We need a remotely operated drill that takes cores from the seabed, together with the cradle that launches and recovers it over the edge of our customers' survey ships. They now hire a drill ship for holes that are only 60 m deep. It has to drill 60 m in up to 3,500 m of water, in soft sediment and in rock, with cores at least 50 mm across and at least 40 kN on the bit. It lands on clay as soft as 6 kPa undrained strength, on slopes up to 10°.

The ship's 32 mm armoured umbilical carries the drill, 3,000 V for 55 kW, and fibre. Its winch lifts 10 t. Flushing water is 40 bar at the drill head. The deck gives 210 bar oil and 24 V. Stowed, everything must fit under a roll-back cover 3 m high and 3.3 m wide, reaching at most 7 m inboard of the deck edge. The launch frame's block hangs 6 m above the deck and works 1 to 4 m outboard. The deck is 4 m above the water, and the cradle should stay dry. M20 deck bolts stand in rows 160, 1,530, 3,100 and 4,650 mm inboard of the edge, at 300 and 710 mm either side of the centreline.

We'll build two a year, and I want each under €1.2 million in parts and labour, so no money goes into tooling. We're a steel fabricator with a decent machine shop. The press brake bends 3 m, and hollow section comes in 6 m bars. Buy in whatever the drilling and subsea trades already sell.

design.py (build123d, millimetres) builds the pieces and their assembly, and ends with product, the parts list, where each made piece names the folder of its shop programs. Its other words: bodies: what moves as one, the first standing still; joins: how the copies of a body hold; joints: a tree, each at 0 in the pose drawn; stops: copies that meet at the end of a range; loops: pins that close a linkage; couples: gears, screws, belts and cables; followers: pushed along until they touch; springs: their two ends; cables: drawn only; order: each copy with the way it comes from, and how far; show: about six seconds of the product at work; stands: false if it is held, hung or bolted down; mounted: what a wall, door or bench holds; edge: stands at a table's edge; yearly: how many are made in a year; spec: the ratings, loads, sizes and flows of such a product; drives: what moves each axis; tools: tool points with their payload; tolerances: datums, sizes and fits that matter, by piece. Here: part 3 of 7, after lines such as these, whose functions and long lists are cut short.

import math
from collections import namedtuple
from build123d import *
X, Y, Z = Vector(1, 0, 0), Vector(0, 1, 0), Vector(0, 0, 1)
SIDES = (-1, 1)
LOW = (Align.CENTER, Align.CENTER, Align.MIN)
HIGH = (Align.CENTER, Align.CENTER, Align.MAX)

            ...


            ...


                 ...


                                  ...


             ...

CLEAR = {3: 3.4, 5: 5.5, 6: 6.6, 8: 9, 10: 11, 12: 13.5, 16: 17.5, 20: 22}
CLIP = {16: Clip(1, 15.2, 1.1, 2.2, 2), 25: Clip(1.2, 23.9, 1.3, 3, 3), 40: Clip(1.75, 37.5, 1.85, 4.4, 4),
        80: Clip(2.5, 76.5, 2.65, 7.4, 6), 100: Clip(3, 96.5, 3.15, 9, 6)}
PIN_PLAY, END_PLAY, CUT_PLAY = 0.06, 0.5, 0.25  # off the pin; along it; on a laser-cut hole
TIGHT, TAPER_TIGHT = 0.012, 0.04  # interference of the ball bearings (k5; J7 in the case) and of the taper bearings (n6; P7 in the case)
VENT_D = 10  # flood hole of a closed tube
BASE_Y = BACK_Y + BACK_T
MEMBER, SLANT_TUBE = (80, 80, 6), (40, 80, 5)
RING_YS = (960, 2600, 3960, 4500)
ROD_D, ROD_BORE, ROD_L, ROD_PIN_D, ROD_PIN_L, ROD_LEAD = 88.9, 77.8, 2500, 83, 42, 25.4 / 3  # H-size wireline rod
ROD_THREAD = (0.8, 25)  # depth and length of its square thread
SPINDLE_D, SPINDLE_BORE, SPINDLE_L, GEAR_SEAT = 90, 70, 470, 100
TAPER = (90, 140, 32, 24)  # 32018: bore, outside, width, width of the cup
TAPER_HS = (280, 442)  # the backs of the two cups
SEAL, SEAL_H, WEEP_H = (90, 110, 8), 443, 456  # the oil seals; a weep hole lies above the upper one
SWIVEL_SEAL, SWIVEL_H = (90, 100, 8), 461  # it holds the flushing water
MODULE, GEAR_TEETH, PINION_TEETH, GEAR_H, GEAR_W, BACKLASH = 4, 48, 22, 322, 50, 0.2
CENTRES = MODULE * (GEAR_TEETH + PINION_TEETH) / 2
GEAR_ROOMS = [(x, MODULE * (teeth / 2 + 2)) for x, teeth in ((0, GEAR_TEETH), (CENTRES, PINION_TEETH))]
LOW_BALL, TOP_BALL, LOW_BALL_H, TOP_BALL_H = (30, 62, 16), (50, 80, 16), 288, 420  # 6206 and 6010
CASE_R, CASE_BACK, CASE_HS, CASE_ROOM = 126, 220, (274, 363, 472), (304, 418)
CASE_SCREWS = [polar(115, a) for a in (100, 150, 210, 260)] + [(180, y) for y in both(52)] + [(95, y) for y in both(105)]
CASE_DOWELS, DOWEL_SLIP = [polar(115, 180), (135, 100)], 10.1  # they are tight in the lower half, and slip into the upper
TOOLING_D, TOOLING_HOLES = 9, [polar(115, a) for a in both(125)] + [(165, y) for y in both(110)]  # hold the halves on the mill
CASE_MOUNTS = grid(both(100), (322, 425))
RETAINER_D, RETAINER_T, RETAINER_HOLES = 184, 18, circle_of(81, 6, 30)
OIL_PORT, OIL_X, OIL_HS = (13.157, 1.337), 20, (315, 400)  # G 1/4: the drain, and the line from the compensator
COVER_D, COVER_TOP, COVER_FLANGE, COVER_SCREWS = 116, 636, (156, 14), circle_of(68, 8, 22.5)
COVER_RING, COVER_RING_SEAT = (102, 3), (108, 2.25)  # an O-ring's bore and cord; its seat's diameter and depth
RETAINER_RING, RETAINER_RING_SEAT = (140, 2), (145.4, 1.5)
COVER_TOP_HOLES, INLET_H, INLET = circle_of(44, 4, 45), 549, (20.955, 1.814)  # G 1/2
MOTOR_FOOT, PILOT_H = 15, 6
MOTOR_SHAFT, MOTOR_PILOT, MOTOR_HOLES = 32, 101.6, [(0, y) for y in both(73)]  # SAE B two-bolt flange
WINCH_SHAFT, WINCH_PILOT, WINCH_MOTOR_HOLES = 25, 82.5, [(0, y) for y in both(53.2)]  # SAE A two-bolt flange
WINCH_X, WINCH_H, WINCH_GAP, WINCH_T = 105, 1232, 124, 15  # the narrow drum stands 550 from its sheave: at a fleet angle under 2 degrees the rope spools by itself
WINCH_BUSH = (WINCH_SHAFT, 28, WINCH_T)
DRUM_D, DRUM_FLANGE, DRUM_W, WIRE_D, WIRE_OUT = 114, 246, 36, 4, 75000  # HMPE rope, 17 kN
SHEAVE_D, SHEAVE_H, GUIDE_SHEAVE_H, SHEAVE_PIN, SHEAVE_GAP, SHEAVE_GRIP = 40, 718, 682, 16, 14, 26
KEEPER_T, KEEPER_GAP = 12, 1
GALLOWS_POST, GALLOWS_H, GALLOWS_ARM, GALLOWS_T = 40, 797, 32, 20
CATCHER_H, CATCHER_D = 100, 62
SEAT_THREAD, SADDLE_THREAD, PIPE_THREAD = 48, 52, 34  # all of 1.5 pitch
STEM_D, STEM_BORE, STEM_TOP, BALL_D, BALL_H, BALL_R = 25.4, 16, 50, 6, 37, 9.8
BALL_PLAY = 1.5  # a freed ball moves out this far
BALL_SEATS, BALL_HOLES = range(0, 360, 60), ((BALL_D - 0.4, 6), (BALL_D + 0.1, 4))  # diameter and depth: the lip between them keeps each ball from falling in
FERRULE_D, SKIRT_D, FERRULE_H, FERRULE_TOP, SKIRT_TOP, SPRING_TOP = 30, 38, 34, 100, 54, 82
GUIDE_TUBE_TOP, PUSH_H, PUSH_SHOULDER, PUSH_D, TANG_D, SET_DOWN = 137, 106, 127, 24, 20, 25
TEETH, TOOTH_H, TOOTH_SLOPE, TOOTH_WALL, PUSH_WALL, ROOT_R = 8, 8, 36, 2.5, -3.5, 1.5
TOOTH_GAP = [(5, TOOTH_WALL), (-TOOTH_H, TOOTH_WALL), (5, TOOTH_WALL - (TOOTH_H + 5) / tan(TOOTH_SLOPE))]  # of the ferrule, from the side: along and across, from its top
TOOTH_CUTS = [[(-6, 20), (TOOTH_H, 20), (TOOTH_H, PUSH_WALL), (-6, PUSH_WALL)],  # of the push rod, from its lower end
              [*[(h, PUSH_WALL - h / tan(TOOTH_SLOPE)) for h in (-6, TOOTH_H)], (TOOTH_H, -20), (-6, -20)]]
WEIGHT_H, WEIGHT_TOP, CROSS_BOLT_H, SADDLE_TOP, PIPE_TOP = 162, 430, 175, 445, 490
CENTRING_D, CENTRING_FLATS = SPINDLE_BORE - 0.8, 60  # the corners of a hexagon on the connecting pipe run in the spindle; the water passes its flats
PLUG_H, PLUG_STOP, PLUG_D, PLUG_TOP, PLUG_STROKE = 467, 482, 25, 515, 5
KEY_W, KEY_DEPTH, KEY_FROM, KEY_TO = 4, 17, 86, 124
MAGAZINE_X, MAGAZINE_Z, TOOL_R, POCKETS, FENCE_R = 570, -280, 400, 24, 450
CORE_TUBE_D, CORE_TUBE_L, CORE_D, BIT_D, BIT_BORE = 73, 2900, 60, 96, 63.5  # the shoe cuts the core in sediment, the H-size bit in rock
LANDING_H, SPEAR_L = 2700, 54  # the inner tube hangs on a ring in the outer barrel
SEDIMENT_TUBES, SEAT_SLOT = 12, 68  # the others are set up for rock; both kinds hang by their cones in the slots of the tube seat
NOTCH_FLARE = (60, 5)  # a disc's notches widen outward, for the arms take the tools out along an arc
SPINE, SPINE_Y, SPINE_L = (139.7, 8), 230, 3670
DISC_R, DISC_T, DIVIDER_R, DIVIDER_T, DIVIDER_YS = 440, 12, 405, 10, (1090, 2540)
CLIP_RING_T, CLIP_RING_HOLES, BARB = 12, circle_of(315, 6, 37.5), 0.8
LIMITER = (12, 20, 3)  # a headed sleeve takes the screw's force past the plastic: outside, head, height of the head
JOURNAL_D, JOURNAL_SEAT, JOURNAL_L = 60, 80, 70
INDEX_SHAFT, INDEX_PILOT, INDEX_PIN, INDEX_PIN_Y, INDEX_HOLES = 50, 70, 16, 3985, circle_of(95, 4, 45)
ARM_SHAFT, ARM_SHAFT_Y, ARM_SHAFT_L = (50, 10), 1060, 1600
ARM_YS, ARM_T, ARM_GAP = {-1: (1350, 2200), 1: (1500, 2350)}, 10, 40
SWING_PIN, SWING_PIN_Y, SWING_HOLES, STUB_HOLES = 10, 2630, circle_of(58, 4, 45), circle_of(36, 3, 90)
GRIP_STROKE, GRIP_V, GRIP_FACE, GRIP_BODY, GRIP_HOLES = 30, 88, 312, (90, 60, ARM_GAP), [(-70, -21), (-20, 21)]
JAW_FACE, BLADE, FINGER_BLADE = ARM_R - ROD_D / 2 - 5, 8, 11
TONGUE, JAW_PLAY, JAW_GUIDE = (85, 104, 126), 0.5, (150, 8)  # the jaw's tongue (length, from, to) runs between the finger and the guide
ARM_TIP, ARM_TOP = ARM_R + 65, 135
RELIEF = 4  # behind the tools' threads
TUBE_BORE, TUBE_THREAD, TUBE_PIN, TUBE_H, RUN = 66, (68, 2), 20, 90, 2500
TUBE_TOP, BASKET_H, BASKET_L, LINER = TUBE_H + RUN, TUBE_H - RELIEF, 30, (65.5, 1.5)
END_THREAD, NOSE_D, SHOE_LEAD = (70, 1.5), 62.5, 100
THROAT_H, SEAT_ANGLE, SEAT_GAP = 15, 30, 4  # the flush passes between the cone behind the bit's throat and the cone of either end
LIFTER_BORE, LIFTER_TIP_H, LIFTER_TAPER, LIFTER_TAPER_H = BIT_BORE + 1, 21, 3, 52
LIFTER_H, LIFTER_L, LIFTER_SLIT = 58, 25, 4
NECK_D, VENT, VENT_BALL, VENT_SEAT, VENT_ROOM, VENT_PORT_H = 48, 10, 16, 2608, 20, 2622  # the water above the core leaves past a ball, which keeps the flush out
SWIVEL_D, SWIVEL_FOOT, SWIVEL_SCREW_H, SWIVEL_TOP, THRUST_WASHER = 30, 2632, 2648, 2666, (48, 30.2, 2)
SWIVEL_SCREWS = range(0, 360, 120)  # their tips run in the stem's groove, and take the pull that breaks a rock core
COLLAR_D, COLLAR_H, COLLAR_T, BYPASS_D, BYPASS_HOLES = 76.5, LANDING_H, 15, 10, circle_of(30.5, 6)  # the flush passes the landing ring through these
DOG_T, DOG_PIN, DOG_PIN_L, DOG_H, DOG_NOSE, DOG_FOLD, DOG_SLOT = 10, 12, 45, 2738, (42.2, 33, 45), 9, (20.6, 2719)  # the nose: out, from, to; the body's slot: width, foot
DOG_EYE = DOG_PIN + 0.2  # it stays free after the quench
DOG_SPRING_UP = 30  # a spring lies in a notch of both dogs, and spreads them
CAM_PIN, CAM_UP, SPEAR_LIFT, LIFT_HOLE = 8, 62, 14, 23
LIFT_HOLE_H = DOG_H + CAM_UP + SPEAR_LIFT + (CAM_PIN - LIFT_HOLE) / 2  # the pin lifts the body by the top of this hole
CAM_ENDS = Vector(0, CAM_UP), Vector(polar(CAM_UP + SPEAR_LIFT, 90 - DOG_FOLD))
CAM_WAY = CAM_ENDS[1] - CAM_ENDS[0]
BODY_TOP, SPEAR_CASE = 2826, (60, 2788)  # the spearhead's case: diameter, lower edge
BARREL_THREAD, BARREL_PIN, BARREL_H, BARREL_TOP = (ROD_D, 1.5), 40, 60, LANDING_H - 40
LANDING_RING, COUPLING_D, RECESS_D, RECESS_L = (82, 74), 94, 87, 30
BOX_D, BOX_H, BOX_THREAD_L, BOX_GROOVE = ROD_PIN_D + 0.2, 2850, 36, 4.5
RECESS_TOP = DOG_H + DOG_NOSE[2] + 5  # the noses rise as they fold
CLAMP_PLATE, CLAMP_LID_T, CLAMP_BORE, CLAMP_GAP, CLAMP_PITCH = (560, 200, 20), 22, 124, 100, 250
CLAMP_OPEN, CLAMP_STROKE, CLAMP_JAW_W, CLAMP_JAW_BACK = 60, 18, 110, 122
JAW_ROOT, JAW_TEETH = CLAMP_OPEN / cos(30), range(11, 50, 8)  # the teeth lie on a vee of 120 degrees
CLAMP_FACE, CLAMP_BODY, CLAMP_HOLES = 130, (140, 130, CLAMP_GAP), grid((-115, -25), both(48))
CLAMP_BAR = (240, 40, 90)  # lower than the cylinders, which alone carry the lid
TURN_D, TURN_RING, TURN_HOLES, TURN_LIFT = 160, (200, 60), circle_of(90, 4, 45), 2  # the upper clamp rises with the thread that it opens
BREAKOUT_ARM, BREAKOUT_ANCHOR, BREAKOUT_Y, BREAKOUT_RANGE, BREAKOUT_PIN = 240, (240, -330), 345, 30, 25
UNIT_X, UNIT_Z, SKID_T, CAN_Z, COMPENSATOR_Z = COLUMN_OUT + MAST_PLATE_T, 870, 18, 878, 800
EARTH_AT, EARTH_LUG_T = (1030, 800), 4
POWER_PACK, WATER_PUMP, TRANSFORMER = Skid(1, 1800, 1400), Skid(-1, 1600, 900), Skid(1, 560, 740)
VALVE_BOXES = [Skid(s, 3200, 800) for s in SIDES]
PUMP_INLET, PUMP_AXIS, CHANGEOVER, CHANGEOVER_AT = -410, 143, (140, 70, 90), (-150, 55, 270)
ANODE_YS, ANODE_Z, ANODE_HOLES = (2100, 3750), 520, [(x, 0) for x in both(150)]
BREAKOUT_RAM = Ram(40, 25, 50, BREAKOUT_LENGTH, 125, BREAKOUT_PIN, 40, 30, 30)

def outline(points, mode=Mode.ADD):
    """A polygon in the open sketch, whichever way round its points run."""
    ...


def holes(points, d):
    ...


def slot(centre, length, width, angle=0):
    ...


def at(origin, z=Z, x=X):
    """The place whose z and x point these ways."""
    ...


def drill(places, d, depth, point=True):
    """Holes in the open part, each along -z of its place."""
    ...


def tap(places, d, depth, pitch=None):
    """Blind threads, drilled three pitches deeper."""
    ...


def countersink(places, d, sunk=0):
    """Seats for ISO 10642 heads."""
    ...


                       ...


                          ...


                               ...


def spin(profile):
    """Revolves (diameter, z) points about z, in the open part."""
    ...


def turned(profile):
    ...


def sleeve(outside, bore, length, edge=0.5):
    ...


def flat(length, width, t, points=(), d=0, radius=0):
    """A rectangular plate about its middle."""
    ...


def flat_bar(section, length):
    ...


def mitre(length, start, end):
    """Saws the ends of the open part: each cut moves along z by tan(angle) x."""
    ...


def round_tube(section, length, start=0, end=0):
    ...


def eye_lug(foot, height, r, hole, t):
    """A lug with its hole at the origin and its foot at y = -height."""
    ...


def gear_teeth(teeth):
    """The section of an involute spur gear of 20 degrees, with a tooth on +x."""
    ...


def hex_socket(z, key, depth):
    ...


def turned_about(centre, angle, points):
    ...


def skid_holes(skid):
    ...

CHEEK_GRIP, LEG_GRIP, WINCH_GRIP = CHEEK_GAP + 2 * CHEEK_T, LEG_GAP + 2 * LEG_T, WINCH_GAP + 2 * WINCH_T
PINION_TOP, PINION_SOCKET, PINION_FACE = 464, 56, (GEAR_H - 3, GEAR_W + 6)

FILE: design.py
def make_pinion():
    """It stands at its height in the head; the motor's shaft is keyed in its upper end."""
    low = LOW_BALL_H + LOW_BALL[2]
    with BuildPart() as pinion:
        spin([(0, LOW_BALL_H), (LOW_BALL[0] - 2, LOW_BALL_H), (LOW_BALL[0] + TIGHT, LOW_BALL_H + 1), (LOW_BALL[0] + TIGHT, low), (LOW_BALL[0] + 6, low), (LOW_BALL[0] + 6, PINION_FACE[0]), (TOP_BALL[0] + 6, PINION_FACE[0]),
              (TOP_BALL[0] + 6, TOP_BALL_H), (TOP_BALL[0] + TIGHT, TOP_BALL_H), (TOP_BALL[0] + TIGHT, PINION_TOP - 1), (TOP_BALL[0] - 2, PINION_TOP), (0, PINION_TOP)])
        extrude(gear_teeth(PINION_TEETH).moved(Pos(0, 0, PINION_FACE[0])), PINION_FACE[1], Z)
        drill(on_top([(0, 0)], PINION_TOP), MOTOR_SHAFT, PINION_SOCKET, point=False)
        with Locations((MOTOR_SHAFT / 2, 0, PINION_TOP)):
            Box(6.6, 10, PINION_SOCKET - 4, align=HIGH, mode=Mode.SUBTRACT)
    return pinion.part


# The gear case is full of oil, kept just over the sea's pressure; its halves and its motor lie on flange sealant
def case_half(low, top, room):
    """Half of the gear case, with the room for the gears between the heights in room."""
    with BuildPart() as case:
        with BuildSketch(Plane.XY.offset(low)):
            Circle(CASE_R)
            Rectangle(CASE_BACK, 2 * CASE_R, align=(Align.MIN, Align.CENTER))
            holes(TOOLING_HOLES, TOOLING_D)
        extrude(amount=top - low)
        with BuildSketch(Plane.XY.offset(room[0])) as cavity:
            for x, r in GEAR_ROOMS:
                with Locations((x, 0)):
                    Circle(r)
            fillet(cavity.vertices().filter_by(lambda v: abs(v.Y) > 1), 6)
        extrude(amount=room[1] - room[0], mode=Mode.SUBTRACT)
        tap([at((CASE_BACK, y, h), X, Y) for y, h in CASE_MOUNTS if low < h < top], 16, 28)
    return case.part


def make_lower_case():
    low, joint, _ = CASE_HS
    with BuildPart() as case:
        add(case_half(low, joint, (CASE_ROOM[0], joint)))
        drill(beneath([(0, 0)], low), TAPER[1] - TAPER_TIGHT, CASE_ROOM[0] - low, point=False)
        drill(on_top([(CENTRES, 0)], CASE_ROOM[0]), LOW_BALL[1], LOW_BALL[2], point=False)
        drill(on_top([(CENTRES, 0)], LOW_BALL_H), LOW_BALL[1] - 10, 2, point=False)
        tap(on_top(CASE_SCREWS, joint), 10, 26)
        drill(on_top(CASE_DOWELS, joint), 10, 16)
        drill(beneath([(0, 0)], low), *RETAINER_RING_SEAT, point=False)
        tap(beneath(RETAINER_HOLES, low), 10, 20)
        drill([at((OIL_X, CASE_R, OIL_HS[0]), Y)], OIL_PORT[0], 28, point=False)
    return case.part


def make_upper_case():
    _, joint, top = CASE_HS
    with BuildPart() as case:
        add(case_half(joint, top, (joint, CASE_ROOM[1])))
        drill(beneath([(0, 0)], CASE_ROOM[1]), TAPER[1] - TAPER_TIGHT, TAPER_HS[1] - CASE_ROOM[1], point=False)
        drill(beneath([(0, 0)], TAPER_HS[1]), SEAL[1], SEAL_H + SEAL[2] - TAPER_HS[1], point=False)
        for d, depth in ((SPINDLE_D + 0.6, top - SEAL_H), (SWIVEL_SEAL[1], top - SWIVEL_H), COVER_RING_SEAT):
            drill(on_top([(0, 0)], top), d, depth, point=False)
        drill([at((-CASE_R, 0, WEEP_H), -X, Y)], 6, CASE_R - SPINDLE_D / 2 + 1, point=False)
        drill([at((OIL_X, -CASE_R, OIL_HS[1]), -Y)], OIL_PORT[0], 28, point=False)
        drill(on_top([(CENTRES, 0)], top), MOTOR_PILOT + 0.1, PILOT_H + 1, point=False)
        drill(beneath([(CENTRES, 0)], CASE_ROOM[1]), TOP_BALL[1], TOP_BALL_H + TOP_BALL[2] + 0.3 - CASE_ROOM[1], point=False)
        drill(on_top([(CENTRES, 0)], top), TOP_BALL[1] - 10, 40, point=False)
        drill(on_top(CASE_SCREWS, top), CLEAR[10], top - joint, point=False)
        drill(on_top(CASE_SCREWS, top), 18, 12, point=False)
        drill(beneath(CASE_DOWELS, joint), DOWEL_SLIP, 16)
        tap(on_top(COVER_SCREWS, top), 8, 14)
        tap(on_top([(CENTRES + x, y) for x, y in MOTOR_HOLES], top), 12, 20)
    return case.part


def make_retainer():
    """Its spigot is faced on assembly to give the taper bearings 0.05 of preload."""
    t, spigot, d = RETAINER_T, RETAINER_T + TAPER_HS[0] - CASE_HS[0], TAPER[1] - 0.15
    with BuildPart() as retainer:
        spin([(SPINDLE_D + 3, 0), (RETAINER_D - 2, 0), (RETAINER_D, 1), (RETAINER_D, t), (d, t), (d, spigot - 0.5), (d - 1, spigot), (SEAL[1] + 2, spigot),
              (SEAL[1], spigot - 2), (SEAL[1], 5), (SPINDLE_D + 3, 5)])
        drill(beneath(RETAINER_HOLES), CLEAR[10], t, point=False)
    return retainer.part


COVER_L = COVER_TOP - CASE_HS[2]
PLUG_SEAT = CATCHER_H + PLUG_TOP - CASE_HS[2]


def make_head_cover():
    flange, t = COVER_FLANGE
    spigot, reach = SWIVEL_SEAL[1] - 0.2, SWIVEL_H + SWIVEL_SEAL[2] + 0.2 - CASE_HS[2]  # it keeps the swivel seal in
    with BuildPart() as cover:
        spin([(SPINDLE_D + 3, reach), (spigot, reach), (spigot, 0), (flange, 0), (flange, t), (COVER_D, t), (COVER_D, COVER_L - 1), (COVER_D - 2, COVER_L), (12, COVER_L), (12, PLUG_SEAT + 1.5), (28, PLUG_SEAT + 1.5), (28, PLUG_SEAT - 18),
              (SPINDLE_BORE, PLUG_SEAT - 18), (SPINDLE_BORE, 0), (SPINDLE_D + 3, 0)])
        drill(on_top(COVER_SCREWS, t), CLEAR[8], t, point=False)
        tap(on_top(COVER_TOP_HOLES, COVER_L), 8, 14)
        drill([at((-COVER_D / 2, 0, INLET_H - CASE_HS[2]), -X, Y)], INLET[0], 28, point=False)
    return cover.part


def make_top_seal():
    return sleeve(28, 12, 1.5, 0.1)


def make_water_elbow():
    with BuildPart() as elbow:
        spin([(0, -14), (INLET[0], -14), (INLET[0], 0), (28, 0), (28, 36), (0, 36)])
        with Locations(at((0, 0, 22), X, Y)):
            Cylinder(11, 40, align=LOW)
            Cylinder(6, 40, align=LOW, mode=Mode.SUBTRACT)
        drill(beneath([(0, 0)], -14), 12, 40, point=False)
    return elbow.part


def make_oil_elbow():
    with BuildPart() as elbow:
        spin([(0, -12), (OIL_PORT[0], -12), (OIL_PORT[0], 0), (19, 0), (19, 24), (0, 24)])
        with Locations(at((0, 0, 15), X, Y)):
            Cylinder(7, 26, align=LOW)
            Cylinder(3, 26, align=LOW, mode=Mode.SUBTRACT)
        drill(beneath([(0, 0)], -12), 6, 29, point=False)
    return elbow.part


def make_drain_plug():
    with BuildPart() as plug:
        spin([(0, -12), (OIL_PORT[0], -12), (OIL_PORT[0], 0), (19, 0), (19, 5), (0, 5)])
        hex_socket(5, 6, 7)
    return plug.part


WINCH_FLOOR, GUIDE_SHEAVE_X, SHEAVE_LUG_T = COVER_TOP + WINCH_T, 1.5 * SHEAVE_D, (SHEAVE_GRIP - SHEAVE_GAP) / 2


def make_winch_bed():
    with BuildPart() as bed:
        with BuildSketch():
            side = [(-COVER_D / 2, 45), (20, WINCH_GRIP / 2), (WINCH_X + 55, WINCH_GRIP / 2)]
            outline(side + [(x, -y) for x, y in reversed(side)])
            holes([(0, 0)], 12)
            holes(COVER_TOP_HOLES, CLEAR[8])
        extrude(amount=WINCH_T)
    return bed.part


def winch_cheek(bore, points=()):
    """Its origin is the drum's axis."""
    floor = WINCH_FLOOR - WINCH_H
    with BuildPart() as cheek:
        with BuildSketch():
            outline([(-85, floor), (55, floor), (55, 40), (20, 72), (-20, 72), (-55, 40)])
            slot((-5, floor / 2 - 20), -floor - 170, 50, 90)
            holes([(0, 0)], bore)
            if points:
                holes(points, 12)
        extrude(amount=WINCH_T)
    return cheek.part


def make_motor_cheek(): return winch_cheek(WINCH_PILOT + CUT_PLAY, WINCH_MOTOR_HOLES)
def make_bush_cheek(): return winch_cheek(WINCH_BUSH[1])
def make_sheave_lug(): return eye_lug(both(18), GUIDE_SHEAVE_H - WINCH_FLOOR, 16, SHEAVE_PIN + CUT_PLAY, SHEAVE_LUG_T)


def make_rope_keeper():
    """It closes round the guide sheave's rim, so that a slack rope stays in the groove."""
    r, floor = (SHEAVE_D + WIRE_D) / 2 + KEEPER_GAP, WINCH_FLOOR - GUIDE_SHEAVE_H
    with BuildPart() as keeper:
        with BuildSketch():
            outline([(-r - 6, floor), (r + 6, floor), (r + 6, -8), (-r - 6, -8)])
            Circle(r, mode=Mode.SUBTRACT)
        extrude(amount=KEEPER_T)
    return keeper.part


def make_gallows():
    """It carries twice the rope's pull."""
    back, front, tip, arm = -COVER_D / 2, GALLOWS_POST - COVER_D / 2, SHEAVE_D / 2 + 18, GALLOWS_H - WINCH_FLOOR
    with BuildPart() as gallows:
        with BuildSketch() as side:
            outline([(back, 0), (front, 0), (front, arm), (tip, arm), (tip, arm + GALLOWS_ARM), (back, arm + GALLOWS_ARM)])
            fillet(side.vertices().sort_by_distance((front, arm, 0))[0], 15)
        extrude(amount=GALLOWS_T)
        drill([at((SHEAVE_D / 2, arm + GALLOWS_ARM, GALLOWS_T / 2), Y)], CLEAR[12], GALLOWS_ARM, point=False)
    return gallows.part


def make_drum():
    hub, w = WINCH_GAP / 2 - 0.5, DRUM_W / 2
    with BuildPart() as drum:
        half = [(WINCH_SHAFT, hub - 0.5), (WINCH_SHAFT + 1, hub), (92, hub), (92, w + 8), (DRUM_FLANGE, w + 8), (DRUM_FLANGE, w), (DRUM_D, w)]
        spin([(d, -z) for d, z in half] + half[::-1])
        with Locations((WINCH_SHAFT / 2, 0, 0)):
            Box(6.6, 8, WINCH_GAP, mode=Mode.SUBTRACT)
    return drum.part


def make_sheave():
    rim, hub = SHEAVE_D + WIRE_D, SHEAVE_GAP / 2 - 0.25
    with BuildPart() as wheel:
        half = [(SHEAVE_PIN + 0.1, hub), (26, hub), (26, 6), (rim, 6)]
        spin([(d, -z) for d, z in half] + half[::-1])
        with BuildSketch(Plane.XZ):
            with Locations((SHEAVE_D / 2 + 0.5, 0)):
                Circle(WIRE_D / 2 + 0.5)
                Rectangle(5, WIRE_D + 1, align=(Align.MIN, Align.CENTER))
        revolve(axis=Axis.Z, mode=Mode.SUBTRACT)
    return wheel.part


def make_load_cell():
    """It hangs from z = 0, with the sheave's pin along y in its fork."""
    drop = GALLOWS_H - SHEAVE_H
    with BuildPart() as cell:
        Cylinder(15, drop - 36, align=HIGH)
        with Locations((0, 0, 36 - drop)):
            Box(32, SHEAVE_GRIP, 52, align=HIGH)
        with Locations(at((0, 0, -drop), Y)):
            Cylinder((SHEAVE_D + WIRE_D) / 2 + KEEPER_GAP, SHEAVE_GAP, mode=Mode.SUBTRACT)  # the fork's throat keeps the rope in the groove
        drill([at((0, SHEAVE_GRIP / 2, -drop), Y)], SHEAVE_PIN + 0.1, SHEAVE_GRIP, point=False)
        drill([Pos()], 12, 22, point=False)
    return cell.part


# ================================================================ catcher: each piece stands at its height above the mouth
def make_ball_seat():
    with BuildPart() as seat:
        spin([(STEM_BORE + 14, 0), (CATCHER_D - 8, 0), (CATCHER_D, 4), (CATCHER_D, 7), (SEAT_THREAD - 2.4, 7), (SEAT_THREAD - 2.4, 10), (SEAT_THREAD, 10), (SEAT_THREAD, 16), (SEAT_THREAD - 2, 17),  # outside thread
              (STEM_D, 17), (STEM_D, STEM_TOP - 0.5), (STEM_D - 1, STEM_TOP), (STEM_BORE, STEM_TOP), (STEM_BORE, 10)])
        for d, depth in BALL_HOLES:
            drill(round_about(STEM_D / 2, BALL_H, BALL_SEATS), d, depth)
    return seat.part

def make_guide_tube():
    top, shoulder, skirt = GUIDE_TUBE_TOP, PUSH_SHOULDER, SKIRT_TOP
    with BuildPart() as tube:
        spin([(SEAT_THREAD, 7), (CATCHER_D, 7), (CATCHER_D, top - 1), (CATCHER_D - 2, top), (PUSH_D + 0.2, top), (PUSH_D + 0.2, shoulder), (FERRULE_D + 0.2, shoulder), (FERRULE_D + 0.2, skirt),
              (SKIRT_D + 0.2, skirt), (SKIRT_D + 0.2, 23), (SEAT_THREAD + 0.5, 23), (SEAT_THREAD + 0.5, 19), (SEAT_THREAD, 19)])
        with BuildSketch(Plane((CATCHER_D / 2, 0, (KEY_FROM + KEY_TO) / 2), x_dir=Z, z_dir=X)):
            SlotOverall(KEY_TO - KEY_FROM + KEY_W, KEY_W + 0.1)  # the guide key is let in
        extrude(amount=-CATCHER_D / 2 + 10, mode=Mode.SUBTRACT)
    return tube.part


KEY_TIP = KEY_FROM + KEY_W / 2 * tan(TOOTH_SLOPE)


def make_guide_key():
    """The middle of its slanted tip lies at the origin."""
    with BuildPart() as key:
        with BuildSketch(Plane.XY.offset(-KEY_W)):
            Rectangle(KEY_W, KEY_DEPTH)
        extrude(amount=KEY_TO - KEY_TIP + 2 * KEY_W)
        mitre(KEY_TO - KEY_TIP, -TOOTH_SLOPE, 0)
    return key.part


def make_ferrule():
    top, relief = FERRULE_TOP, 2 * (BALL_R + BALL_PLAY) + BALL_D
    with BuildPart() as ferrule:
        spin([(relief, FERRULE_H), (SKIRT_D - 1, FERRULE_H), (SKIRT_D, FERRULE_H + 0.5), (SKIRT_D, SKIRT_TOP), (FERRULE_D, SKIRT_TOP), (FERRULE_D, top), (20, top), (20, SPRING_TOP), (STEM_D + 0.3, SPRING_TOP),
              (STEM_D + 0.3, BALL_H + 3.5), (relief, BALL_H + 1)])
        for k, side in enumerate(round_about(FERRULE_D / 2 + 1, top, range(0, 360, 360 // TEETH))):
            with BuildSketch(Plane(side)) as gap:  # a skewed tooth gap; every second one runs on as a groove for the key
                outline(TOOTH_GAP)
                fillet(gap.vertices().sort_by(Axis.X)[0], ROOT_R)
            extrude(amount=-12, mode=Mode.SUBTRACT)
            if k % 2 == 0:
                with BuildSketch(Plane(side)):
                    SlotOverall(2 * (top - KEY_FROM + TOOTH_WALL), 2 * TOOTH_WALL)
                extrude(amount=-3.3, mode=Mode.SUBTRACT)
    return ferrule.part


def make_push_rod():
    low, shoulder, top, floor = PUSH_H, PUSH_SHOULDER, CROSS_BOLT_H + 11, PUSH_H + TOOTH_H + 4
    with BuildPart() as rod:
        spin([(20, low), (FERRULE_D, low), (FERRULE_D, shoulder), (PUSH_D, shoulder), (PUSH_D, WEIGHT_H), (TANG_D - 0.05, WEIGHT_H), (TANG_D - 0.05, top - 1), (TANG_D - 2.05, top), (0, top), (0, floor), (20, floor)])
        for side in round_about(FERRULE_D / 2 + 1, low, (0, 180)):
            with BuildSketch(Plane(side)):  # one skewed tooth is left on each side
                for cut in TOOTH_CUTS:
                    outline(cut)
            extrude(amount=-FERRULE_D / 2 - 1, mode=Mode.SUBTRACT)
        with Locations((FERRULE_D / 2, 0, (low + shoulder) / 2)):
            Box(4.6, 2 * TOOTH_WALL, shoulder - low, mode=Mode.SUBTRACT)  # the key's groove
        drill([at((0, TANG_D / 2, CROSS_BOLT_H), Y)], 10.5, TANG_D, point=False)
    return rod.part


def make_weight_rod():
    floor, r = WEIGHT_TOP - 33, CATCHER_D / 2
    with BuildPart() as rod:
        spin([(TANG_D + 1, WEIGHT_H), (CATCHER_D - 2, WEIGHT_H), (CATCHER_D, WEIGHT_H + 1), (CATCHER_D, WEIGHT_TOP), (SADDLE_THREAD, WEIGHT_TOP), (SADDLE_THREAD, floor + 5), (SADDLE_THREAD + 0.5, floor + 5),
              (SADDLE_THREAD + 0.5, floor), (0, floor), (0, CROSS_BOLT_H + 13), (TANG_D, CROSS_BOLT_H + 13), (TANG_D, WEIGHT_H + 0.5)])
        side = [at((0, r, CROSS_BOLT_H), Y)]
        drill(side, 10, CATCHER_D, point=False)
        drill(side, 10.5, r, point=False)
        drill(side, 17, 12, point=False)
    return rod.part


def make_saddle():
    """The rope ends in a stopper knot inside it."""
    low, top = WEIGHT_TOP - 26, PLUG_H - PLUG_STROKE
    return turned([(34, low), (SADDLE_THREAD - 2, low), (SADDLE_THREAD, low + 1), (SADDLE_THREAD, WEIGHT_TOP - 3), (SADDLE_THREAD - 2.4, WEIGHT_TOP - 3), (SADDLE_THREAD - 2.4, WEIGHT_TOP), (CATCHER_D - 1, WEIGHT_TOP),
                   (CATCHER_D - 1, SADDLE_TOP), (PIPE_THREAD - 2.4, SADDLE_TOP), (PIPE_THREAD - 2.4, SADDLE_TOP + 3), (PIPE_THREAD, SADDLE_TOP + 3), (PIPE_THREAD, top - 1), (PIPE_THREAD - 2, top), (17, top),
                   (17, SADDLE_TOP + 4), (5, SADDLE_TOP + 4), (5, WEIGHT_TOP + 8), (14, WEIGHT_TOP + 8), (14, WEIGHT_TOP + 2), (34, WEIGHT_TOP + 2)])


def make_connecting_pipe():
    low, stop = SADDLE_TOP, PLUG_STOP
    with BuildPart() as pipe:
        spin([(PIPE_THREAD, low), (CATCHER_D - 10, low), (CENTRING_D, low + 9), (CENTRING_D, PIPE_TOP - 20), (44, PIPE_TOP), (PLUG_D + 0.2, PIPE_TOP), (PLUG_D + 0.2, PIPE_TOP - 2.5), (PLUG_D + 3.4, PIPE_TOP - 2.5),
              (PLUG_D + 3.4, PIPE_TOP - 5.2), (PLUG_D + 0.2, PIPE_TOP - 5.2), (PLUG_D + 0.2, stop), (30.2, stop), (30.2, low + 22), (PIPE_THREAD + 0.5, low + 22), (PIPE_THREAD + 0.5, low + 18), (PIPE_THREAD, low + 18)])
        with BuildSketch(Plane.XY.offset(low)):
            RegularPolygon(CENTRING_FLATS / 2, 6, major_radius=False)
        extrude(amount=PIPE_TOP - low, mode=Mode.INTERSECT)
    return pipe.part


def make_seal_plug():
    """Parked, it comes down on the saddle, so that the water's pressure on the catcher holds it on its seal."""
    return turned([(17, PLUG_H), (30, PLUG_H), (30, PLUG_STOP), (PLUG_D, PLUG_STOP), (PLUG_D, PLUG_TOP - 4), (21, PLUG_TOP), (5, PLUG_TOP), (5, PLUG_TOP - 13), (17, PLUG_TOP - 13)])


Coil = namedtuple("Coil", "wire outer coils free fitted")
PLUG_SPRING = Coil(1.6, 16, 9, 72, PLUG_TOP - 13 - SADDLE_TOP - 4)
LATCH_SPRING = Coil(1.6, 24, 5, 44, SPRING_TOP - STEM_TOP)
DOG_SPRING = Coil(1.2, 16, 4, 31, 24)


def coil(spring):
    return turned([(spring.outer - 2 * spring.wire, 0), (spring.outer, 0), (spring.outer, spring.fitted), (spring.outer - 2 * spring.wire, spring.fitted)])


def make_plug_spring(): return coil(PLUG_SPRING)
def make_latch_spring(): return coil(LATCH_SPRING)
def make_dog_spring(): return coil(DOG_SPRING)


# ================================================================ magazines and tools
SPINE_BORE = SPINE[0] - 2 * SPINE[1]
JOURNAL_Y = BASE_Y + JOURNAL_L + 8  # the magazine's weight bears here


def make_spine():
    with BuildPart() as tube:
        add(round_tube(SPINE, SPINE_L))
        drill([at((SPINE[0] / 2, 0, z), X, Y) for z in (150, SPINE_L - 150)], VENT_D, 2 * SPINE[1], point=False)
    return tube.part


def make_journal():
    shoulder, end = JOURNAL_Y - SPINE_Y, BASE_Y + 10 - SPINE_Y
    return turned([(0, end), (JOURNAL_D - 4.1, end), (JOURNAL_D - 0.1, end + 2), (JOURNAL_D - 0.1, shoulder), (SPINE[0], shoulder), (SPINE[0], 0), (SPINE_BORE - 0.5, 0), (SPINE_BORE - 0.5, 14), (SPINE_BORE - 2.5, 15), (0, 15)])


def make_journal_seat():
    return sleeve(120, JOURNAL_SEAT, JOURNAL_L, 1)


def make_journal_bush():
    d = JOURNAL_SEAT + 0.1
    return turned([(JOURNAL_D, 10), (d - 2, 10), (d, 11), (d, JOURNAL_L), (116, JOURNAL_L), (116, JOURNAL_L + 8), (JOURNAL_D + 3, JOURNAL_L + 8), (JOURNAL_D, JOURNAL_L + 6.5)])


HUB_TOP = 4020 - SPINE_Y - SPINE_L


def make_drive_hub():
    with BuildPart() as hub:
        spin([(0, -15), (SPINE_BORE - 2.5, -15), (SPINE_BORE - 0.5, -14), (SPINE_BORE - 0.5, 0), (SPINE[0], 0), (SPINE[0], 20), (80, 20), (80, HUB_TOP - 1), (78, HUB_TOP), (INDEX_SHAFT + 2, HUB_TOP),
              (INDEX_SHAFT, HUB_TOP - 1), (INDEX_SHAFT, HUB_TOP - 70), (0, HUB_TOP - 70)])
        drill([at((40, 0, INDEX_PIN_Y - SPINE_Y - SPINE_L), X, Y)], INDEX_PIN, 80, point=False)
    return hub.part


def wheel_sketch(r):
    Circle(r)
    holes([(0, 0)], SPINE[0] + CUT_PLAY)
    holes(circle_of(200, 6, 37.5), 150)


def make_end_disc():
    with BuildPart() as disc:
        with BuildSketch():
            wheel_sketch(DISC_R)
        extrude(amount=DISC_T)
    return disc.part


def notched_disc(width, count):
    r, (reach, flare) = width / 2, NOTCH_FLARE
    with BuildPart() as disc:
        with BuildSketch():
            wheel_sketch(DISC_R)
            with PolarLocations(TOOL_R, count):
                Circle(r, mode=Mode.SUBTRACT)
                outline([(0, -r), (reach, -r - flare), (reach, r + flare), (0, r)], Mode.SUBTRACT)
        extrude(amount=DISC_T)
    return disc.part


def make_tube_seat(): return notched_disc(SEAT_SLOT, POCKETS)
def make_rod_stop(): return notched_disc(ROD_D + 1, 1)


def make_barrel_stop():
    """The outer barrel is longer than the rods: it passes the notch of their stop, and ends under this arm."""
    hub, tip = SPINE[0] / 2 + 30, ROD_D / 2
    with BuildPart() as stop:
        with BuildSketch():
            Circle(hub)
            outline([polar(hub, -80), (DISC_R, -tip), (DISC_R, tip), polar(hub, 80)])
            holes([(0, 0)], SPINE[0] + CUT_PLAY)
        extrude(amount=DISC_T)
    return stop.part


def divider(tool):
    with BuildPart() as disc:
        with BuildSketch():
            wheel_sketch(DIVIDER_R)
            with PolarLocations(TOOL_R + 20, POCKETS):
                SlotCenterToCenter(40, tool + 1, mode=Mode.SUBTRACT)
            holes(CLIP_RING_HOLES, 8)
        extrude(amount=DIVIDER_T)
    return disc.part


def clip_ring(tool):
    """Half a ring. Its split fingers snap round each tool, and keep it in as it passes the fence's gate."""
    with BuildPart() as ring:
        with BuildSketch():
            Circle(TOOL_R + 12)
            holes([(0, 0)], 570)
            holes(circle_of(TOOL_R, POCKETS), tool + 0.2)
            with PolarLocations(TOOL_R + 20, POCKETS):
                Rectangle(40, tool - 2 * BARB, mode=Mode.SUBTRACT)
            with PolarLocations(TOOL_R, POCKETS, 180 / POCKETS):
                SlotOverall(110, 2 * TOOL_R * sin(180 / POCKETS) - tool - 11, mode=Mode.SUBTRACT)
            holes(CLIP_RING_HOLES, LIMITER[0] + CUT_PLAY)
            outline(turned_about((0, 0), 180 / POCKETS, [(-500, 1), (500, 1), (500, -500), (-500, -500)]), Mode.SUBTRACT)
        extrude(amount=CLIP_RING_T)
    return ring.part


def make_rod_divider(): return divider(ROD_D)
def make_tube_divider(): return divider(CORE_TUBE_D)
def make_rod_clip_ring(): return clip_ring(ROD_D)
def make_tube_clip_ring(): return clip_ring(CORE_TUBE_D)


def make_drill_rod():
    top = ROD_L + ROD_PIN_L
    return turned([(ROD_BORE, 0), (ROD_PIN_D, 0), (ROD_PIN_D, ROD_PIN_L), (ROD_D, ROD_PIN_L), (ROD_D, top), (ROD_PIN_D, top), (ROD_PIN_D, ROD_L), (ROD_BORE, ROD_L)])


def tube_pin(shoulder, way):
    """The profile of a pin that screws into the core tube, from its shoulder to its end."""
    d, pitch = TUBE_THREAD
    root = d - 1.3 * pitch
    return [(across_, shoulder + way * h) for across_, h in ((CORE_TUBE_D, 0), (root, 0), (root, RELIEF), (d, RELIEF), (d, TUBE_PIN - 1.3), (root, TUBE_PIN))]


def seat_h(d): return THROAT_H + (d - BIT_BORE) / 2 / tan(SEAT_ANGLE)
def cone_h(d): return seat_h(d) + SEAT_GAP
def lifter_d(h): return LIFTER_BORE + 2 * (h - LIFTER_TAPER_H) * tan(LIFTER_TAPER)


def tube_end():
    """The profile that shoe and lifter case share: from the cone, round the box that screws onto the core tube, to its floor."""
    d, top = END_THREAD[0], TUBE_H + TUBE_PIN
    return [(CORE_TUBE_D, cone_h(CORE_TUBE_D)), (CORE_TUBE_D, top), (d, top), (d, TUBE_H), (d + 0.3, TUBE_H), (d + 0.3, BASKET_H)]


def make_core_bit():
    top = BARREL_H + BARREL_PIN
    with BuildPart() as bit:
        spin([(BIT_BORE, 0), (BIT_D, 0), (BIT_D, 30), (COUPLING_D, 40), (COUPLING_D, top), (ROD_D, top), (ROD_D, BARREL_H), (ROD_BORE, BARREL_H), (ROD_BORE, seat_h(ROD_BORE)), (BIT_BORE, THROAT_H)])
        with PolarLocations(BIT_BORE / 2, 8):  # waterways, down the throat and across the face
            Box(6, 8, BARREL_H, mode=Mode.SUBTRACT)
            Box(40, 8, 20, mode=Mode.SUBTRACT)
    return bit.part


def make_barrel_tube():
    return turned([(ROD_BORE, BARREL_H), (ROD_D, BARREL_H), (ROD_D, BARREL_TOP), (ROD_BORE, BARREL_TOP)])


def make_landing_ring():
    return sleeve(LANDING_RING[0] - 0.1, LANDING_RING[1], LANDING_H - BARREL_TOP, 0.3)


def make_locking_coupling():
    """It holds the landing ring, has the dogs' recess, and ends in the box of an H-size wireline rod."""
    low, top, roof = BARREL_TOP - BARREL_PIN, BOX_H + ROD_PIN_L, RECESS_TOP
    depth = ROD_THREAD[0]
    with BuildPart() as coupling:
        spin([(ROD_D + 0.3, BARREL_TOP), (ROD_D + 0.3, BARREL_TOP - RELIEF), (ROD_D, BARREL_TOP - RELIEF), (ROD_D, low),
              (COUPLING_D - 2, low), (COUPLING_D, low + 2), (COUPLING_D, top - 4), (COUPLING_D - 4, top), (BOX_D - 2 * depth, top),
              (BOX_D - 2 * depth, top - BOX_THREAD_L), (BOX_D + 0.4, top - BOX_THREAD_L), (BOX_D + 0.4, BOX_H - 8), (BOX_D - 2 * depth, BOX_H - 8), (BOX_D - 2 * depth, BOX_H - 12), (ROD_BORE, BOX_H - 18),
              (ROD_BORE, roof), (RECESS_D, roof), (RECESS_D, roof - RECESS_L), (ROD_BORE, roof - RECESS_L), (ROD_BORE, LANDING_H), (LANDING_RING[0], LANDING_H), (LANDING_RING[0], BARREL_TOP)])
        with BuildSketch(Plane.XZ):
            with Locations((BOX_D / 2 - depth, 0)):
                Rectangle(2 * depth, BOX_GROOVE, align=(Align.CENTER, Align.MIN))
        turn = sweep(path=Edge.make_helix(ROD_LEAD, ROD_LEAD, BOX_D / 2 - depth), is_frenet=True, mode=Mode.PRIVATE)
        for k in range(1, 6):
            add(turn.moved(Pos(0, 0, top - k * ROD_LEAD)), mode=Mode.SUBTRACT)
    return coupling.part


def make_cutting_shoe():
    edge = -SHOE_LEAD
    return turned([(CORE_D, edge), (CORE_D + 0.8, edge), (NOSE_D, edge + 4), (NOSE_D, cone_h(NOSE_D)), *tube_end(), (CORE_D, BASKET_H)])


def make_lifter_case():
    tip = BIT_BORE + 2 * (LIFTER_TIP_H - cone_h(BIT_BORE)) * tan(SEAT_ANGLE)
    return turned([(LIFTER_BORE, LIFTER_TIP_H), (tip, LIFTER_TIP_H), *tube_end(), (lifter_d(BASKET_H), BASKET_H), (LIFTER_BORE, LIFTER_TAPER_H)])


def make_core_lifter():
    """A split spring ring. The core pushes it up its taper and passes; as the string lifts, it wedges, and breaks the core off."""
    top = LIFTER_H + LIFTER_L
    with BuildPart() as lifter:
        spin([(BIT_BORE, LIFTER_H), (lifter_d(LIFTER_H), LIFTER_H), (lifter_d(top), top), (BIT_BORE, top)])
        with Locations((BIT_BORE / 2, 0, LIFTER_H)):
            Box(10, LIFTER_SLIT, LIFTER_L, align=LOW, mode=Mode.SUBTRACT)
    return lifter.part


def make_core_catcher():
    """A basket of spring fingers, which the core parts as it enters, and which close under it."""
    d, h = TUBE_BORE - 0.2, BASKET_L
    with BuildPart() as basket:
        spin([(CORE_D, 0), (d, 0), (d, h), (CORE_D + 1, h), (CORE_D + 1, 8), (21, 36), (20, 36), (CORE_D, 8)])
        with BuildSketch(Plane.XY.offset(10)):
            with PolarLocations(0, 3, angular_range=180):
                Rectangle(CORE_D, 2)
        extrude(amount=h, mode=Mode.SUBTRACT)
    return basket.part


def make_core_tube():
    shoulder, floor = TUBE_H + TUBE_PIN, TUBE_TOP - TUBE_PIN - RELIEF
    return turned([(TUBE_BORE, TUBE_H), (END_THREAD[0], TUBE_H), (END_THREAD[0], shoulder), (CORE_TUBE_D, shoulder),
                   (CORE_TUBE_D, TUBE_TOP), (TUBE_THREAD[0], TUBE_TOP), (TUBE_THREAD[0], floor), (TUBE_BORE, floor)])


def make_liner():
    return round_tube(LINER, TUBE_TOP - TUBE_PIN - BASKET_H - BASKET_L)


def make_tube_cap():
    """It holds the vent's ball, and turns on the latch body's stem, so that the core stands still in the turning barrel."""
    bore = SWIVEL_D + 0.1
    with BuildPart() as cap:
        spin([*reversed(tube_pin(TUBE_TOP, -1)), (CORE_TUBE_D, TUBE_TOP + 15), (NECK_D, TUBE_TOP + 22), (NECK_D, SWIVEL_TOP), (bore + 1, SWIVEL_TOP), (bore, SWIVEL_TOP - 0.5),
              (bore, SWIVEL_FOOT - 1), (VENT_ROOM, SWIVEL_FOOT - 1), (VENT_ROOM, VENT_SEAT), (VENT, VENT_SEAT), (VENT, TUBE_TOP - TUBE_PIN)])
        drill(round_about(NECK_D / 2, VENT_PORT_H, (90, 270)), VENT, NECK_D / 2 - 5, point=False)
        drill(round_about(NECK_D / 2, SWIVEL_SCREW_H, SWIVEL_SCREWS), 8, 12, point=False)
    return cap.part


def make_latch_body():
    shoulder, top, (width, foot) = SWIVEL_TOP + THRUST_WASHER[2], COLLAR_H + COLLAR_T, DOG_SLOT
    with BuildPart() as body:
        spin([(0, SWIVEL_FOOT), (SWIVEL_D - 2, SWIVEL_FOOT), (SWIVEL_D, SWIVEL_FOOT + 1), *[(d, SWIVEL_SCREW_H + h) for d, h in ((SWIVEL_D, -4.3), (23, -4.3), (23, 4.7), (SWIVEL_D, 4.7))], (SWIVEL_D, shoulder),
              (NECK_D, shoulder), (NECK_D, COLLAR_H), (COLLAR_D, COLLAR_H), (COLLAR_D, top - 1), (COLLAR_D - 2, top), (NECK_D, top), (NECK_D, BODY_TOP - 1), (NECK_D - 2, BODY_TOP), (0, BODY_TOP)])
        drill(on_top(BYPASS_HOLES, top), BYPASS_D, COLLAR_T, point=False)
        with BuildSketch(Plane.YZ):
            with Locations((0, foot)):
                RectangleRounded(width, 2 * (BODY_TOP - foot), 6.5, align=(Align.CENTER, Align.MIN))
        extrude(amount=NECK_D / 2, both=True, mode=Mode.SUBTRACT)
        for h, d in ((DOG_H, DOG_PIN), (LIFT_HOLE_H, LIFT_HOLE)):
            drill([at((0, NECK_D / 2, h), Y)], d, NECK_D, point=False)
    return body.part


def make_latch_dog():
    """Its origin is its pivot, and its nose points to +x."""
    out, low, high = DOG_NOSE
    with BuildPart() as dog:
        with BuildSketch():
            Circle(DOG_PIN)
            outline([polar(DOG_PIN, -40), (out, low), (out, high), (21.5, high), (21.5, 81), (17, 85.5), (7, 85.5), (-10, 67), (-DOG_PIN, 0)])
            with Locations((DOG_SPRING.fitted / 2, DOG_SPRING_UP)):
                RectangleRounded(2 * DOG_SPRING.fitted, DOG_SPRING.outer + 2, 1, align=(Align.MAX, Align.CENTER), mode=Mode.SUBTRACT)
            holes([(0, 0)], DOG_EYE)
            slot((CAM_ENDS[0] + CAM_ENDS[1]) / 2, CAM_WAY.length + CAM_PIN + 1, CAM_PIN + CUT_PLAY, math.degrees(math.atan2(CAM_WAY.Y, CAM_WAY.X)))
        extrude(amount=DOG_T)
    return dog.part


def make_spearhead():
    """Its case slides on the latch body. When the catcher stands on its shoulder, its groove lies at the balls."""
    top, shoulder, spear, (case, low), bore = CORE_TUBE_L, CORE_TUBE_L - SPEAR_L, STEM_BORE - 0.4, SPEAR_CASE, NECK_D + 0.2
    groove = shoulder + BALL_H
    with BuildPart() as head:
        spin([(bore + 1, low), (case - 1, low), (case, low + 0.5), (case, shoulder - 10), (40, shoulder), (spear, shoulder), (spear, groove - 3), (13, groove - 3), (13, groove + 3), (spear, groove + 3),
              (spear, top - 8), (6, top), (0, top), (0, BODY_TOP), (bore, BODY_TOP), (bore, low + 0.5)])
        drill([at((0, case / 2, DOG_H + CAM_UP), Y)], CAM_PIN, case, point=False)
    return head.part


# ================================================================ manipulators: x along the arm, y toward the drill axis
def make_arm_shaft():
    with BuildPart() as shaft:
        add(round_tube(ARM_SHAFT, ARM_SHAFT_L))
        drill([at((ARM_SHAFT[0] / 2, 0, SWING_PIN_Y - ARM_SHAFT_Y), X, Y)], SWING_PIN, ARM_SHAFT[0], point=False)
    return shaft.part


def make_arm_stub():
    """Its flange lies under z = 0, and its pin runs in the shaft's bore."""
    bore, shoulder = ARM_SHAFT[0] - 2 * ARM_SHAFT[1] - 0.4, ARM_SHAFT_Y - RING_YS[0] - MEMBER[0]
    with BuildPart() as stub:
        spin([(0, -10), (90, -10), (90, 0), (ARM_SHAFT[0], 0), (ARM_SHAFT[0], shoulder), (bore, shoulder), (bore, shoulder + 48), (bore - 4, shoulder + 50), (0, shoulder + 50)])
        drill(on_top(STUB_HOLES, 0), CLEAR[8], 10, point=False)
    return stub.part


def make_arm_plate():
    with BuildPart() as plate:
        with BuildSketch():
            Circle(45)
            outline([polar(45, -70), (200, 20), (300, 50), (ARM_TIP, 50), (ARM_TIP, ARM_TOP), (300, ARM_TOP), (215, 120), polar(45, 110)])
            holes([(0, 0)], ARM_SHAFT[0] + CUT_PLAY)
            holes(turned_about((GRIP_FACE, GRIP_V), 0, GRIP_HOLES), CLEAR[8])
        extrude(amount=ARM_T)
    return plate.part


def finger(tool):
    """The fixed finger; its origin is the middle of the tool that it holds."""
    r, top = tool / 2, TONGUE[1] - JAW_PLAY
    with BuildPart() as piece:
        with BuildSketch() as plan:
            outline([(r, -7), (r + 3, -15), (r + FINGER_BLADE, -15), (r + FINGER_BLADE, 25), (62, 50), (62, top), (-12, top), (-12, r), (r, r)])
            fillet(plan.vertices().sort_by_distance((r, r, 0))[0], 20)
            fillet(plan.vertices().sort_by_distance((r + FINGER_BLADE, 25, 0))[0], 20)
        extrude(amount=ARM_GAP)
    return piece.part


def make_rod_finger(): return finger(ROD_D)
def make_tube_finger(): return finger(CORE_TUBE_D)


GRIP_JAW_BACK = GRIP_FACE + 10 - JAW_FACE


def make_grip_jaw():
    """Its hook pushes the tool against the finger and the palm."""
    h, (length, low, top) = ARM_GAP - 2, TONGUE
    with BuildPart() as jaw:
        with BuildSketch(Plane.XY.offset(-h / 2)) as plan:
            outline([(-BLADE, -24), (4, -24), (4, -18), (0, -6), (0, low), (length, low), (length, top), (GRIP_JAW_BACK, top), (GRIP_JAW_BACK, 60), (-BLADE, 25)])
            for corner, r in (((0, -6, 0), 20), ((-BLADE, 25, 0), 20), ((0, low, 0), 8)):
                fillet(plan.vertices().sort_by_distance(corner)[0], r)
        extrude(amount=h)
        drill([at((0, GRIP_V, 0), X, Y)], CLEAR[8], -GRIP_JAW_BACK, point=False)
        drill([at((0, GRIP_V, 0), X, Y)], 15, 10, point=False)
    return jaw.part


def make_jaw_guide():
    return flat_bar((ARM_GAP, JAW_GUIDE[1]), JAW_GUIDE[0])


# ================================================================ clamps: z along the drill axis, jaws along x
CLAMP_SCREWS = [(s * (CLAMP_FACE - x), y) for s in SIDES for x, y in CLAMP_HOLES]


def clamp_plate(t, d, ring=False):
    with BuildPart() as plate:
        with BuildSketch():
            RectangleRounded(*CLAMP_PLATE[:2], 25)
            holes([(0, 0)], CLAMP_BORE)
            holes(CLAMP_SCREWS, d)
            if ring:
                holes(TURN_HOLES, CLEAR[8])
        extrude(amount=t)
        if ring:
            countersink(beneath(TURN_HOLES), 8, 0.5)
    return plate.part


def make_clamp_bed(): return clamp_plate(CLAMP_PLATE[2], 16)
def make_foot_clamp_lid(): return clamp_plate(CLAMP_LID_T, CLEAR[16], ring=True)
def make_breakout_lid(): return clamp_plate(CLAMP_LID_T, CLEAR[16])


def make_clamp_bar():
    return flat_bar((CLAMP_BAR[2], CLAMP_BAR[1]), CLAMP_BAR[0])


JAW_SEAT = CLAMP_JAW_BACK - 33  # of its screw


def make_clamp_jaw():
    """Its origin is the drill axis with the jaw open."""
    h, tips = CLAMP_GAP - 0.6, [round(JAW_ROOT - y * tan(30)) for y in JAW_TEETH]
    with BuildPart() as jaw:
        with BuildSketch(Plane.XY.offset(-h / 2)):
            right = [p for y, floor, tip in zip(JAW_TEETH, [round(JAW_ROOT), *tips], tips) for p in ((floor, y), (tip, y))] + [(tips[-1], CLAMP_JAW_W / 2), (CLAMP_JAW_BACK, CLAMP_JAW_W / 2)]
            outline(right + [(x, -y) for x, y in reversed(right)])
        extrude(amount=h)
        drill([at((0, 0, 0), -X, Y)], CLEAR[12], CLAMP_JAW_BACK, point=False)
        drill([at((0, 0, 0), -X, Y)], 20, JAW_SEAT, point=False)
    return jaw.part


TURN_HUB_L = CLAMP_PITCH - CLAMP_GAP - CLAMP_PLATE[2] - CLAMP_LID_T


def make_turn_ring():
    d, h = TURN_RING
    with BuildPart() as ring:
        add(sleeve(d, TURN_D, h, 1))
        tap(beneath(TURN_HOLES), 8, 18)
        drill(round_about(d / 2, h / 2, (90, 270)), 10, (d - TURN_D) / 2 + 2, point=False)
    return ring.part


def make_turn_hub():
    d, h = TURN_D - 0.1, TURN_RING[1]
    low, top = h / 2 - 5.5 - TURN_LIFT, h / 2 + 5.5  # the keeper screws' groove
    return turned([(CLAMP_BORE, 2), (d - 2, 2), (d, 3), (d, low), (d - 14, low), (d - 14, top), (d, top), (d, h), (TURN_RING[0] - 10, h), (TURN_RING[0] - 10, TURN_HUB_L), (CLAMP_BORE, TURN_HUB_L)])


def eye_post(d, length):
    """A post that stands on z = 0, with a cylinder's eye and a circlip on its end."""
    clip, pin = CLIP[BREAKOUT_PIN], BREAKOUT_PIN - PIN_PLAY
    groove = length + BREAKOUT_RAM.eye_w + END_PLAY
    end = groove + clip.slot + clip.edge
    return turned([(0, 0), (d, 0), (d, length), (pin, length), (pin, groove), (clip.groove, groove), (clip.groove, groove + clip.slot), (pin, groove + clip.slot), (pin, end - 1), (pin - 2, end), (0, end)])


def make_breakout_post(): return eye_post(60, BREAKOUT_Y - BREAKOUT_RAM.eye_w / 2 - BASE_Y)
def make_breakout_stud(): return eye_post(45, BASE_Y + CLAMP_PITCH - BREAKOUT_Y - BREAKOUT_RAM.eye_w / 2)


# ================================================================ power units and electrics: x along the rig, standing on z = 0
def skid_unit(skid, drums):
    """A unit on its skid; drums are (diameter, from, to) along its axis."""
    height = max(d for d, _, _ in drums) / 2 + SKID_T
    with BuildPart() as unit:
        add(flat(skid.length, 190, SKID_T, skid_holes(skid), CLEAR[12], 10))
        for d, a, b in drums:
            with Locations(at((a, 0, height), X, Y)):
                Cylinder(d / 2, b - a, align=LOW)
        with Locations(*[(x, 0, 0) for x in (drums[0][1] + 60, drums[0][2] - 60)]):
            Box(60, 150, height, align=LOW)
    return unit.part


def make_power_pack():
    return skid_unit(POWER_PACK, [(270, -620, 230), (290, -640, -600), (290, 210, 250), (210, 250, 380), (170, 380, 630)])


def make_water_pump():
    """Its inlet lies on the axis; the changeover valve on its back joins the head's hose to the pump or to the suction cylinder."""
    with BuildPart() as pump:
        add(skid_unit(WATER_PUMP, [(220, -380, 100), (250, -390, -350), (160, 100, 200), (120, 200, 390), (48, PUMP_INLET, -380)]))
        with Locations(CHANGEOVER_AT):
            Box(*CHANGEOVER)
    return pump.part


def make_transformer():
    return skid_unit(TRANSFORMER, [(270, -290, 290), (290, -310, -280), (290, 280, 310)])


def make_valve_box():
    skid = VALVE_BOXES[0]
    with BuildPart() as box:
        add(flat(skid.length, 190, SKID_T, skid_holes(skid), CLEAR[12], 10))
        with BuildSketch():
            RectangleRounded(skid.length - 110, 250, 20)
        extrude(amount=230)
        with BuildSketch(Plane.XY.offset(205)):
            RectangleRounded(skid.length - 100, 266, 24)
        extrude(amount=12)  # the lid's flange
    return box.part


def make_compensator():
    with BuildPart() as unit:
        spin([(0, 0), (270, 0), (270, SKID_T), (195, SKID_T), (195, 300), (170, 330), (30, 330), (30, 350), (0, 350)])
        drill(on_top(circle_of(118, 12), SKID_T), CLEAR[12], SKID_T, point=False)
    return unit.part


def make_earth_lug():
    with BuildPart() as lug:
        with BuildSketch():
            with Locations((-12, 0)):
                SlotCenterToCenter(24, 20)
            holes([(0, 0)], 10.5)
        extrude(amount=EARTH_LUG_T)
        with Locations(at((-20, 0, 6), -X, Y)):
            Cylinder(6, 25, align=LOW)
    return lug.part


def make_anode():
    with BuildPart() as anode:
        add(flat(340, 40, 6, ANODE_HOLES, CLEAR[10]))
        with BuildSketch():
            SlotOverall(250, 80)
        extrude(amount=45, taper=12)
    return anode.part
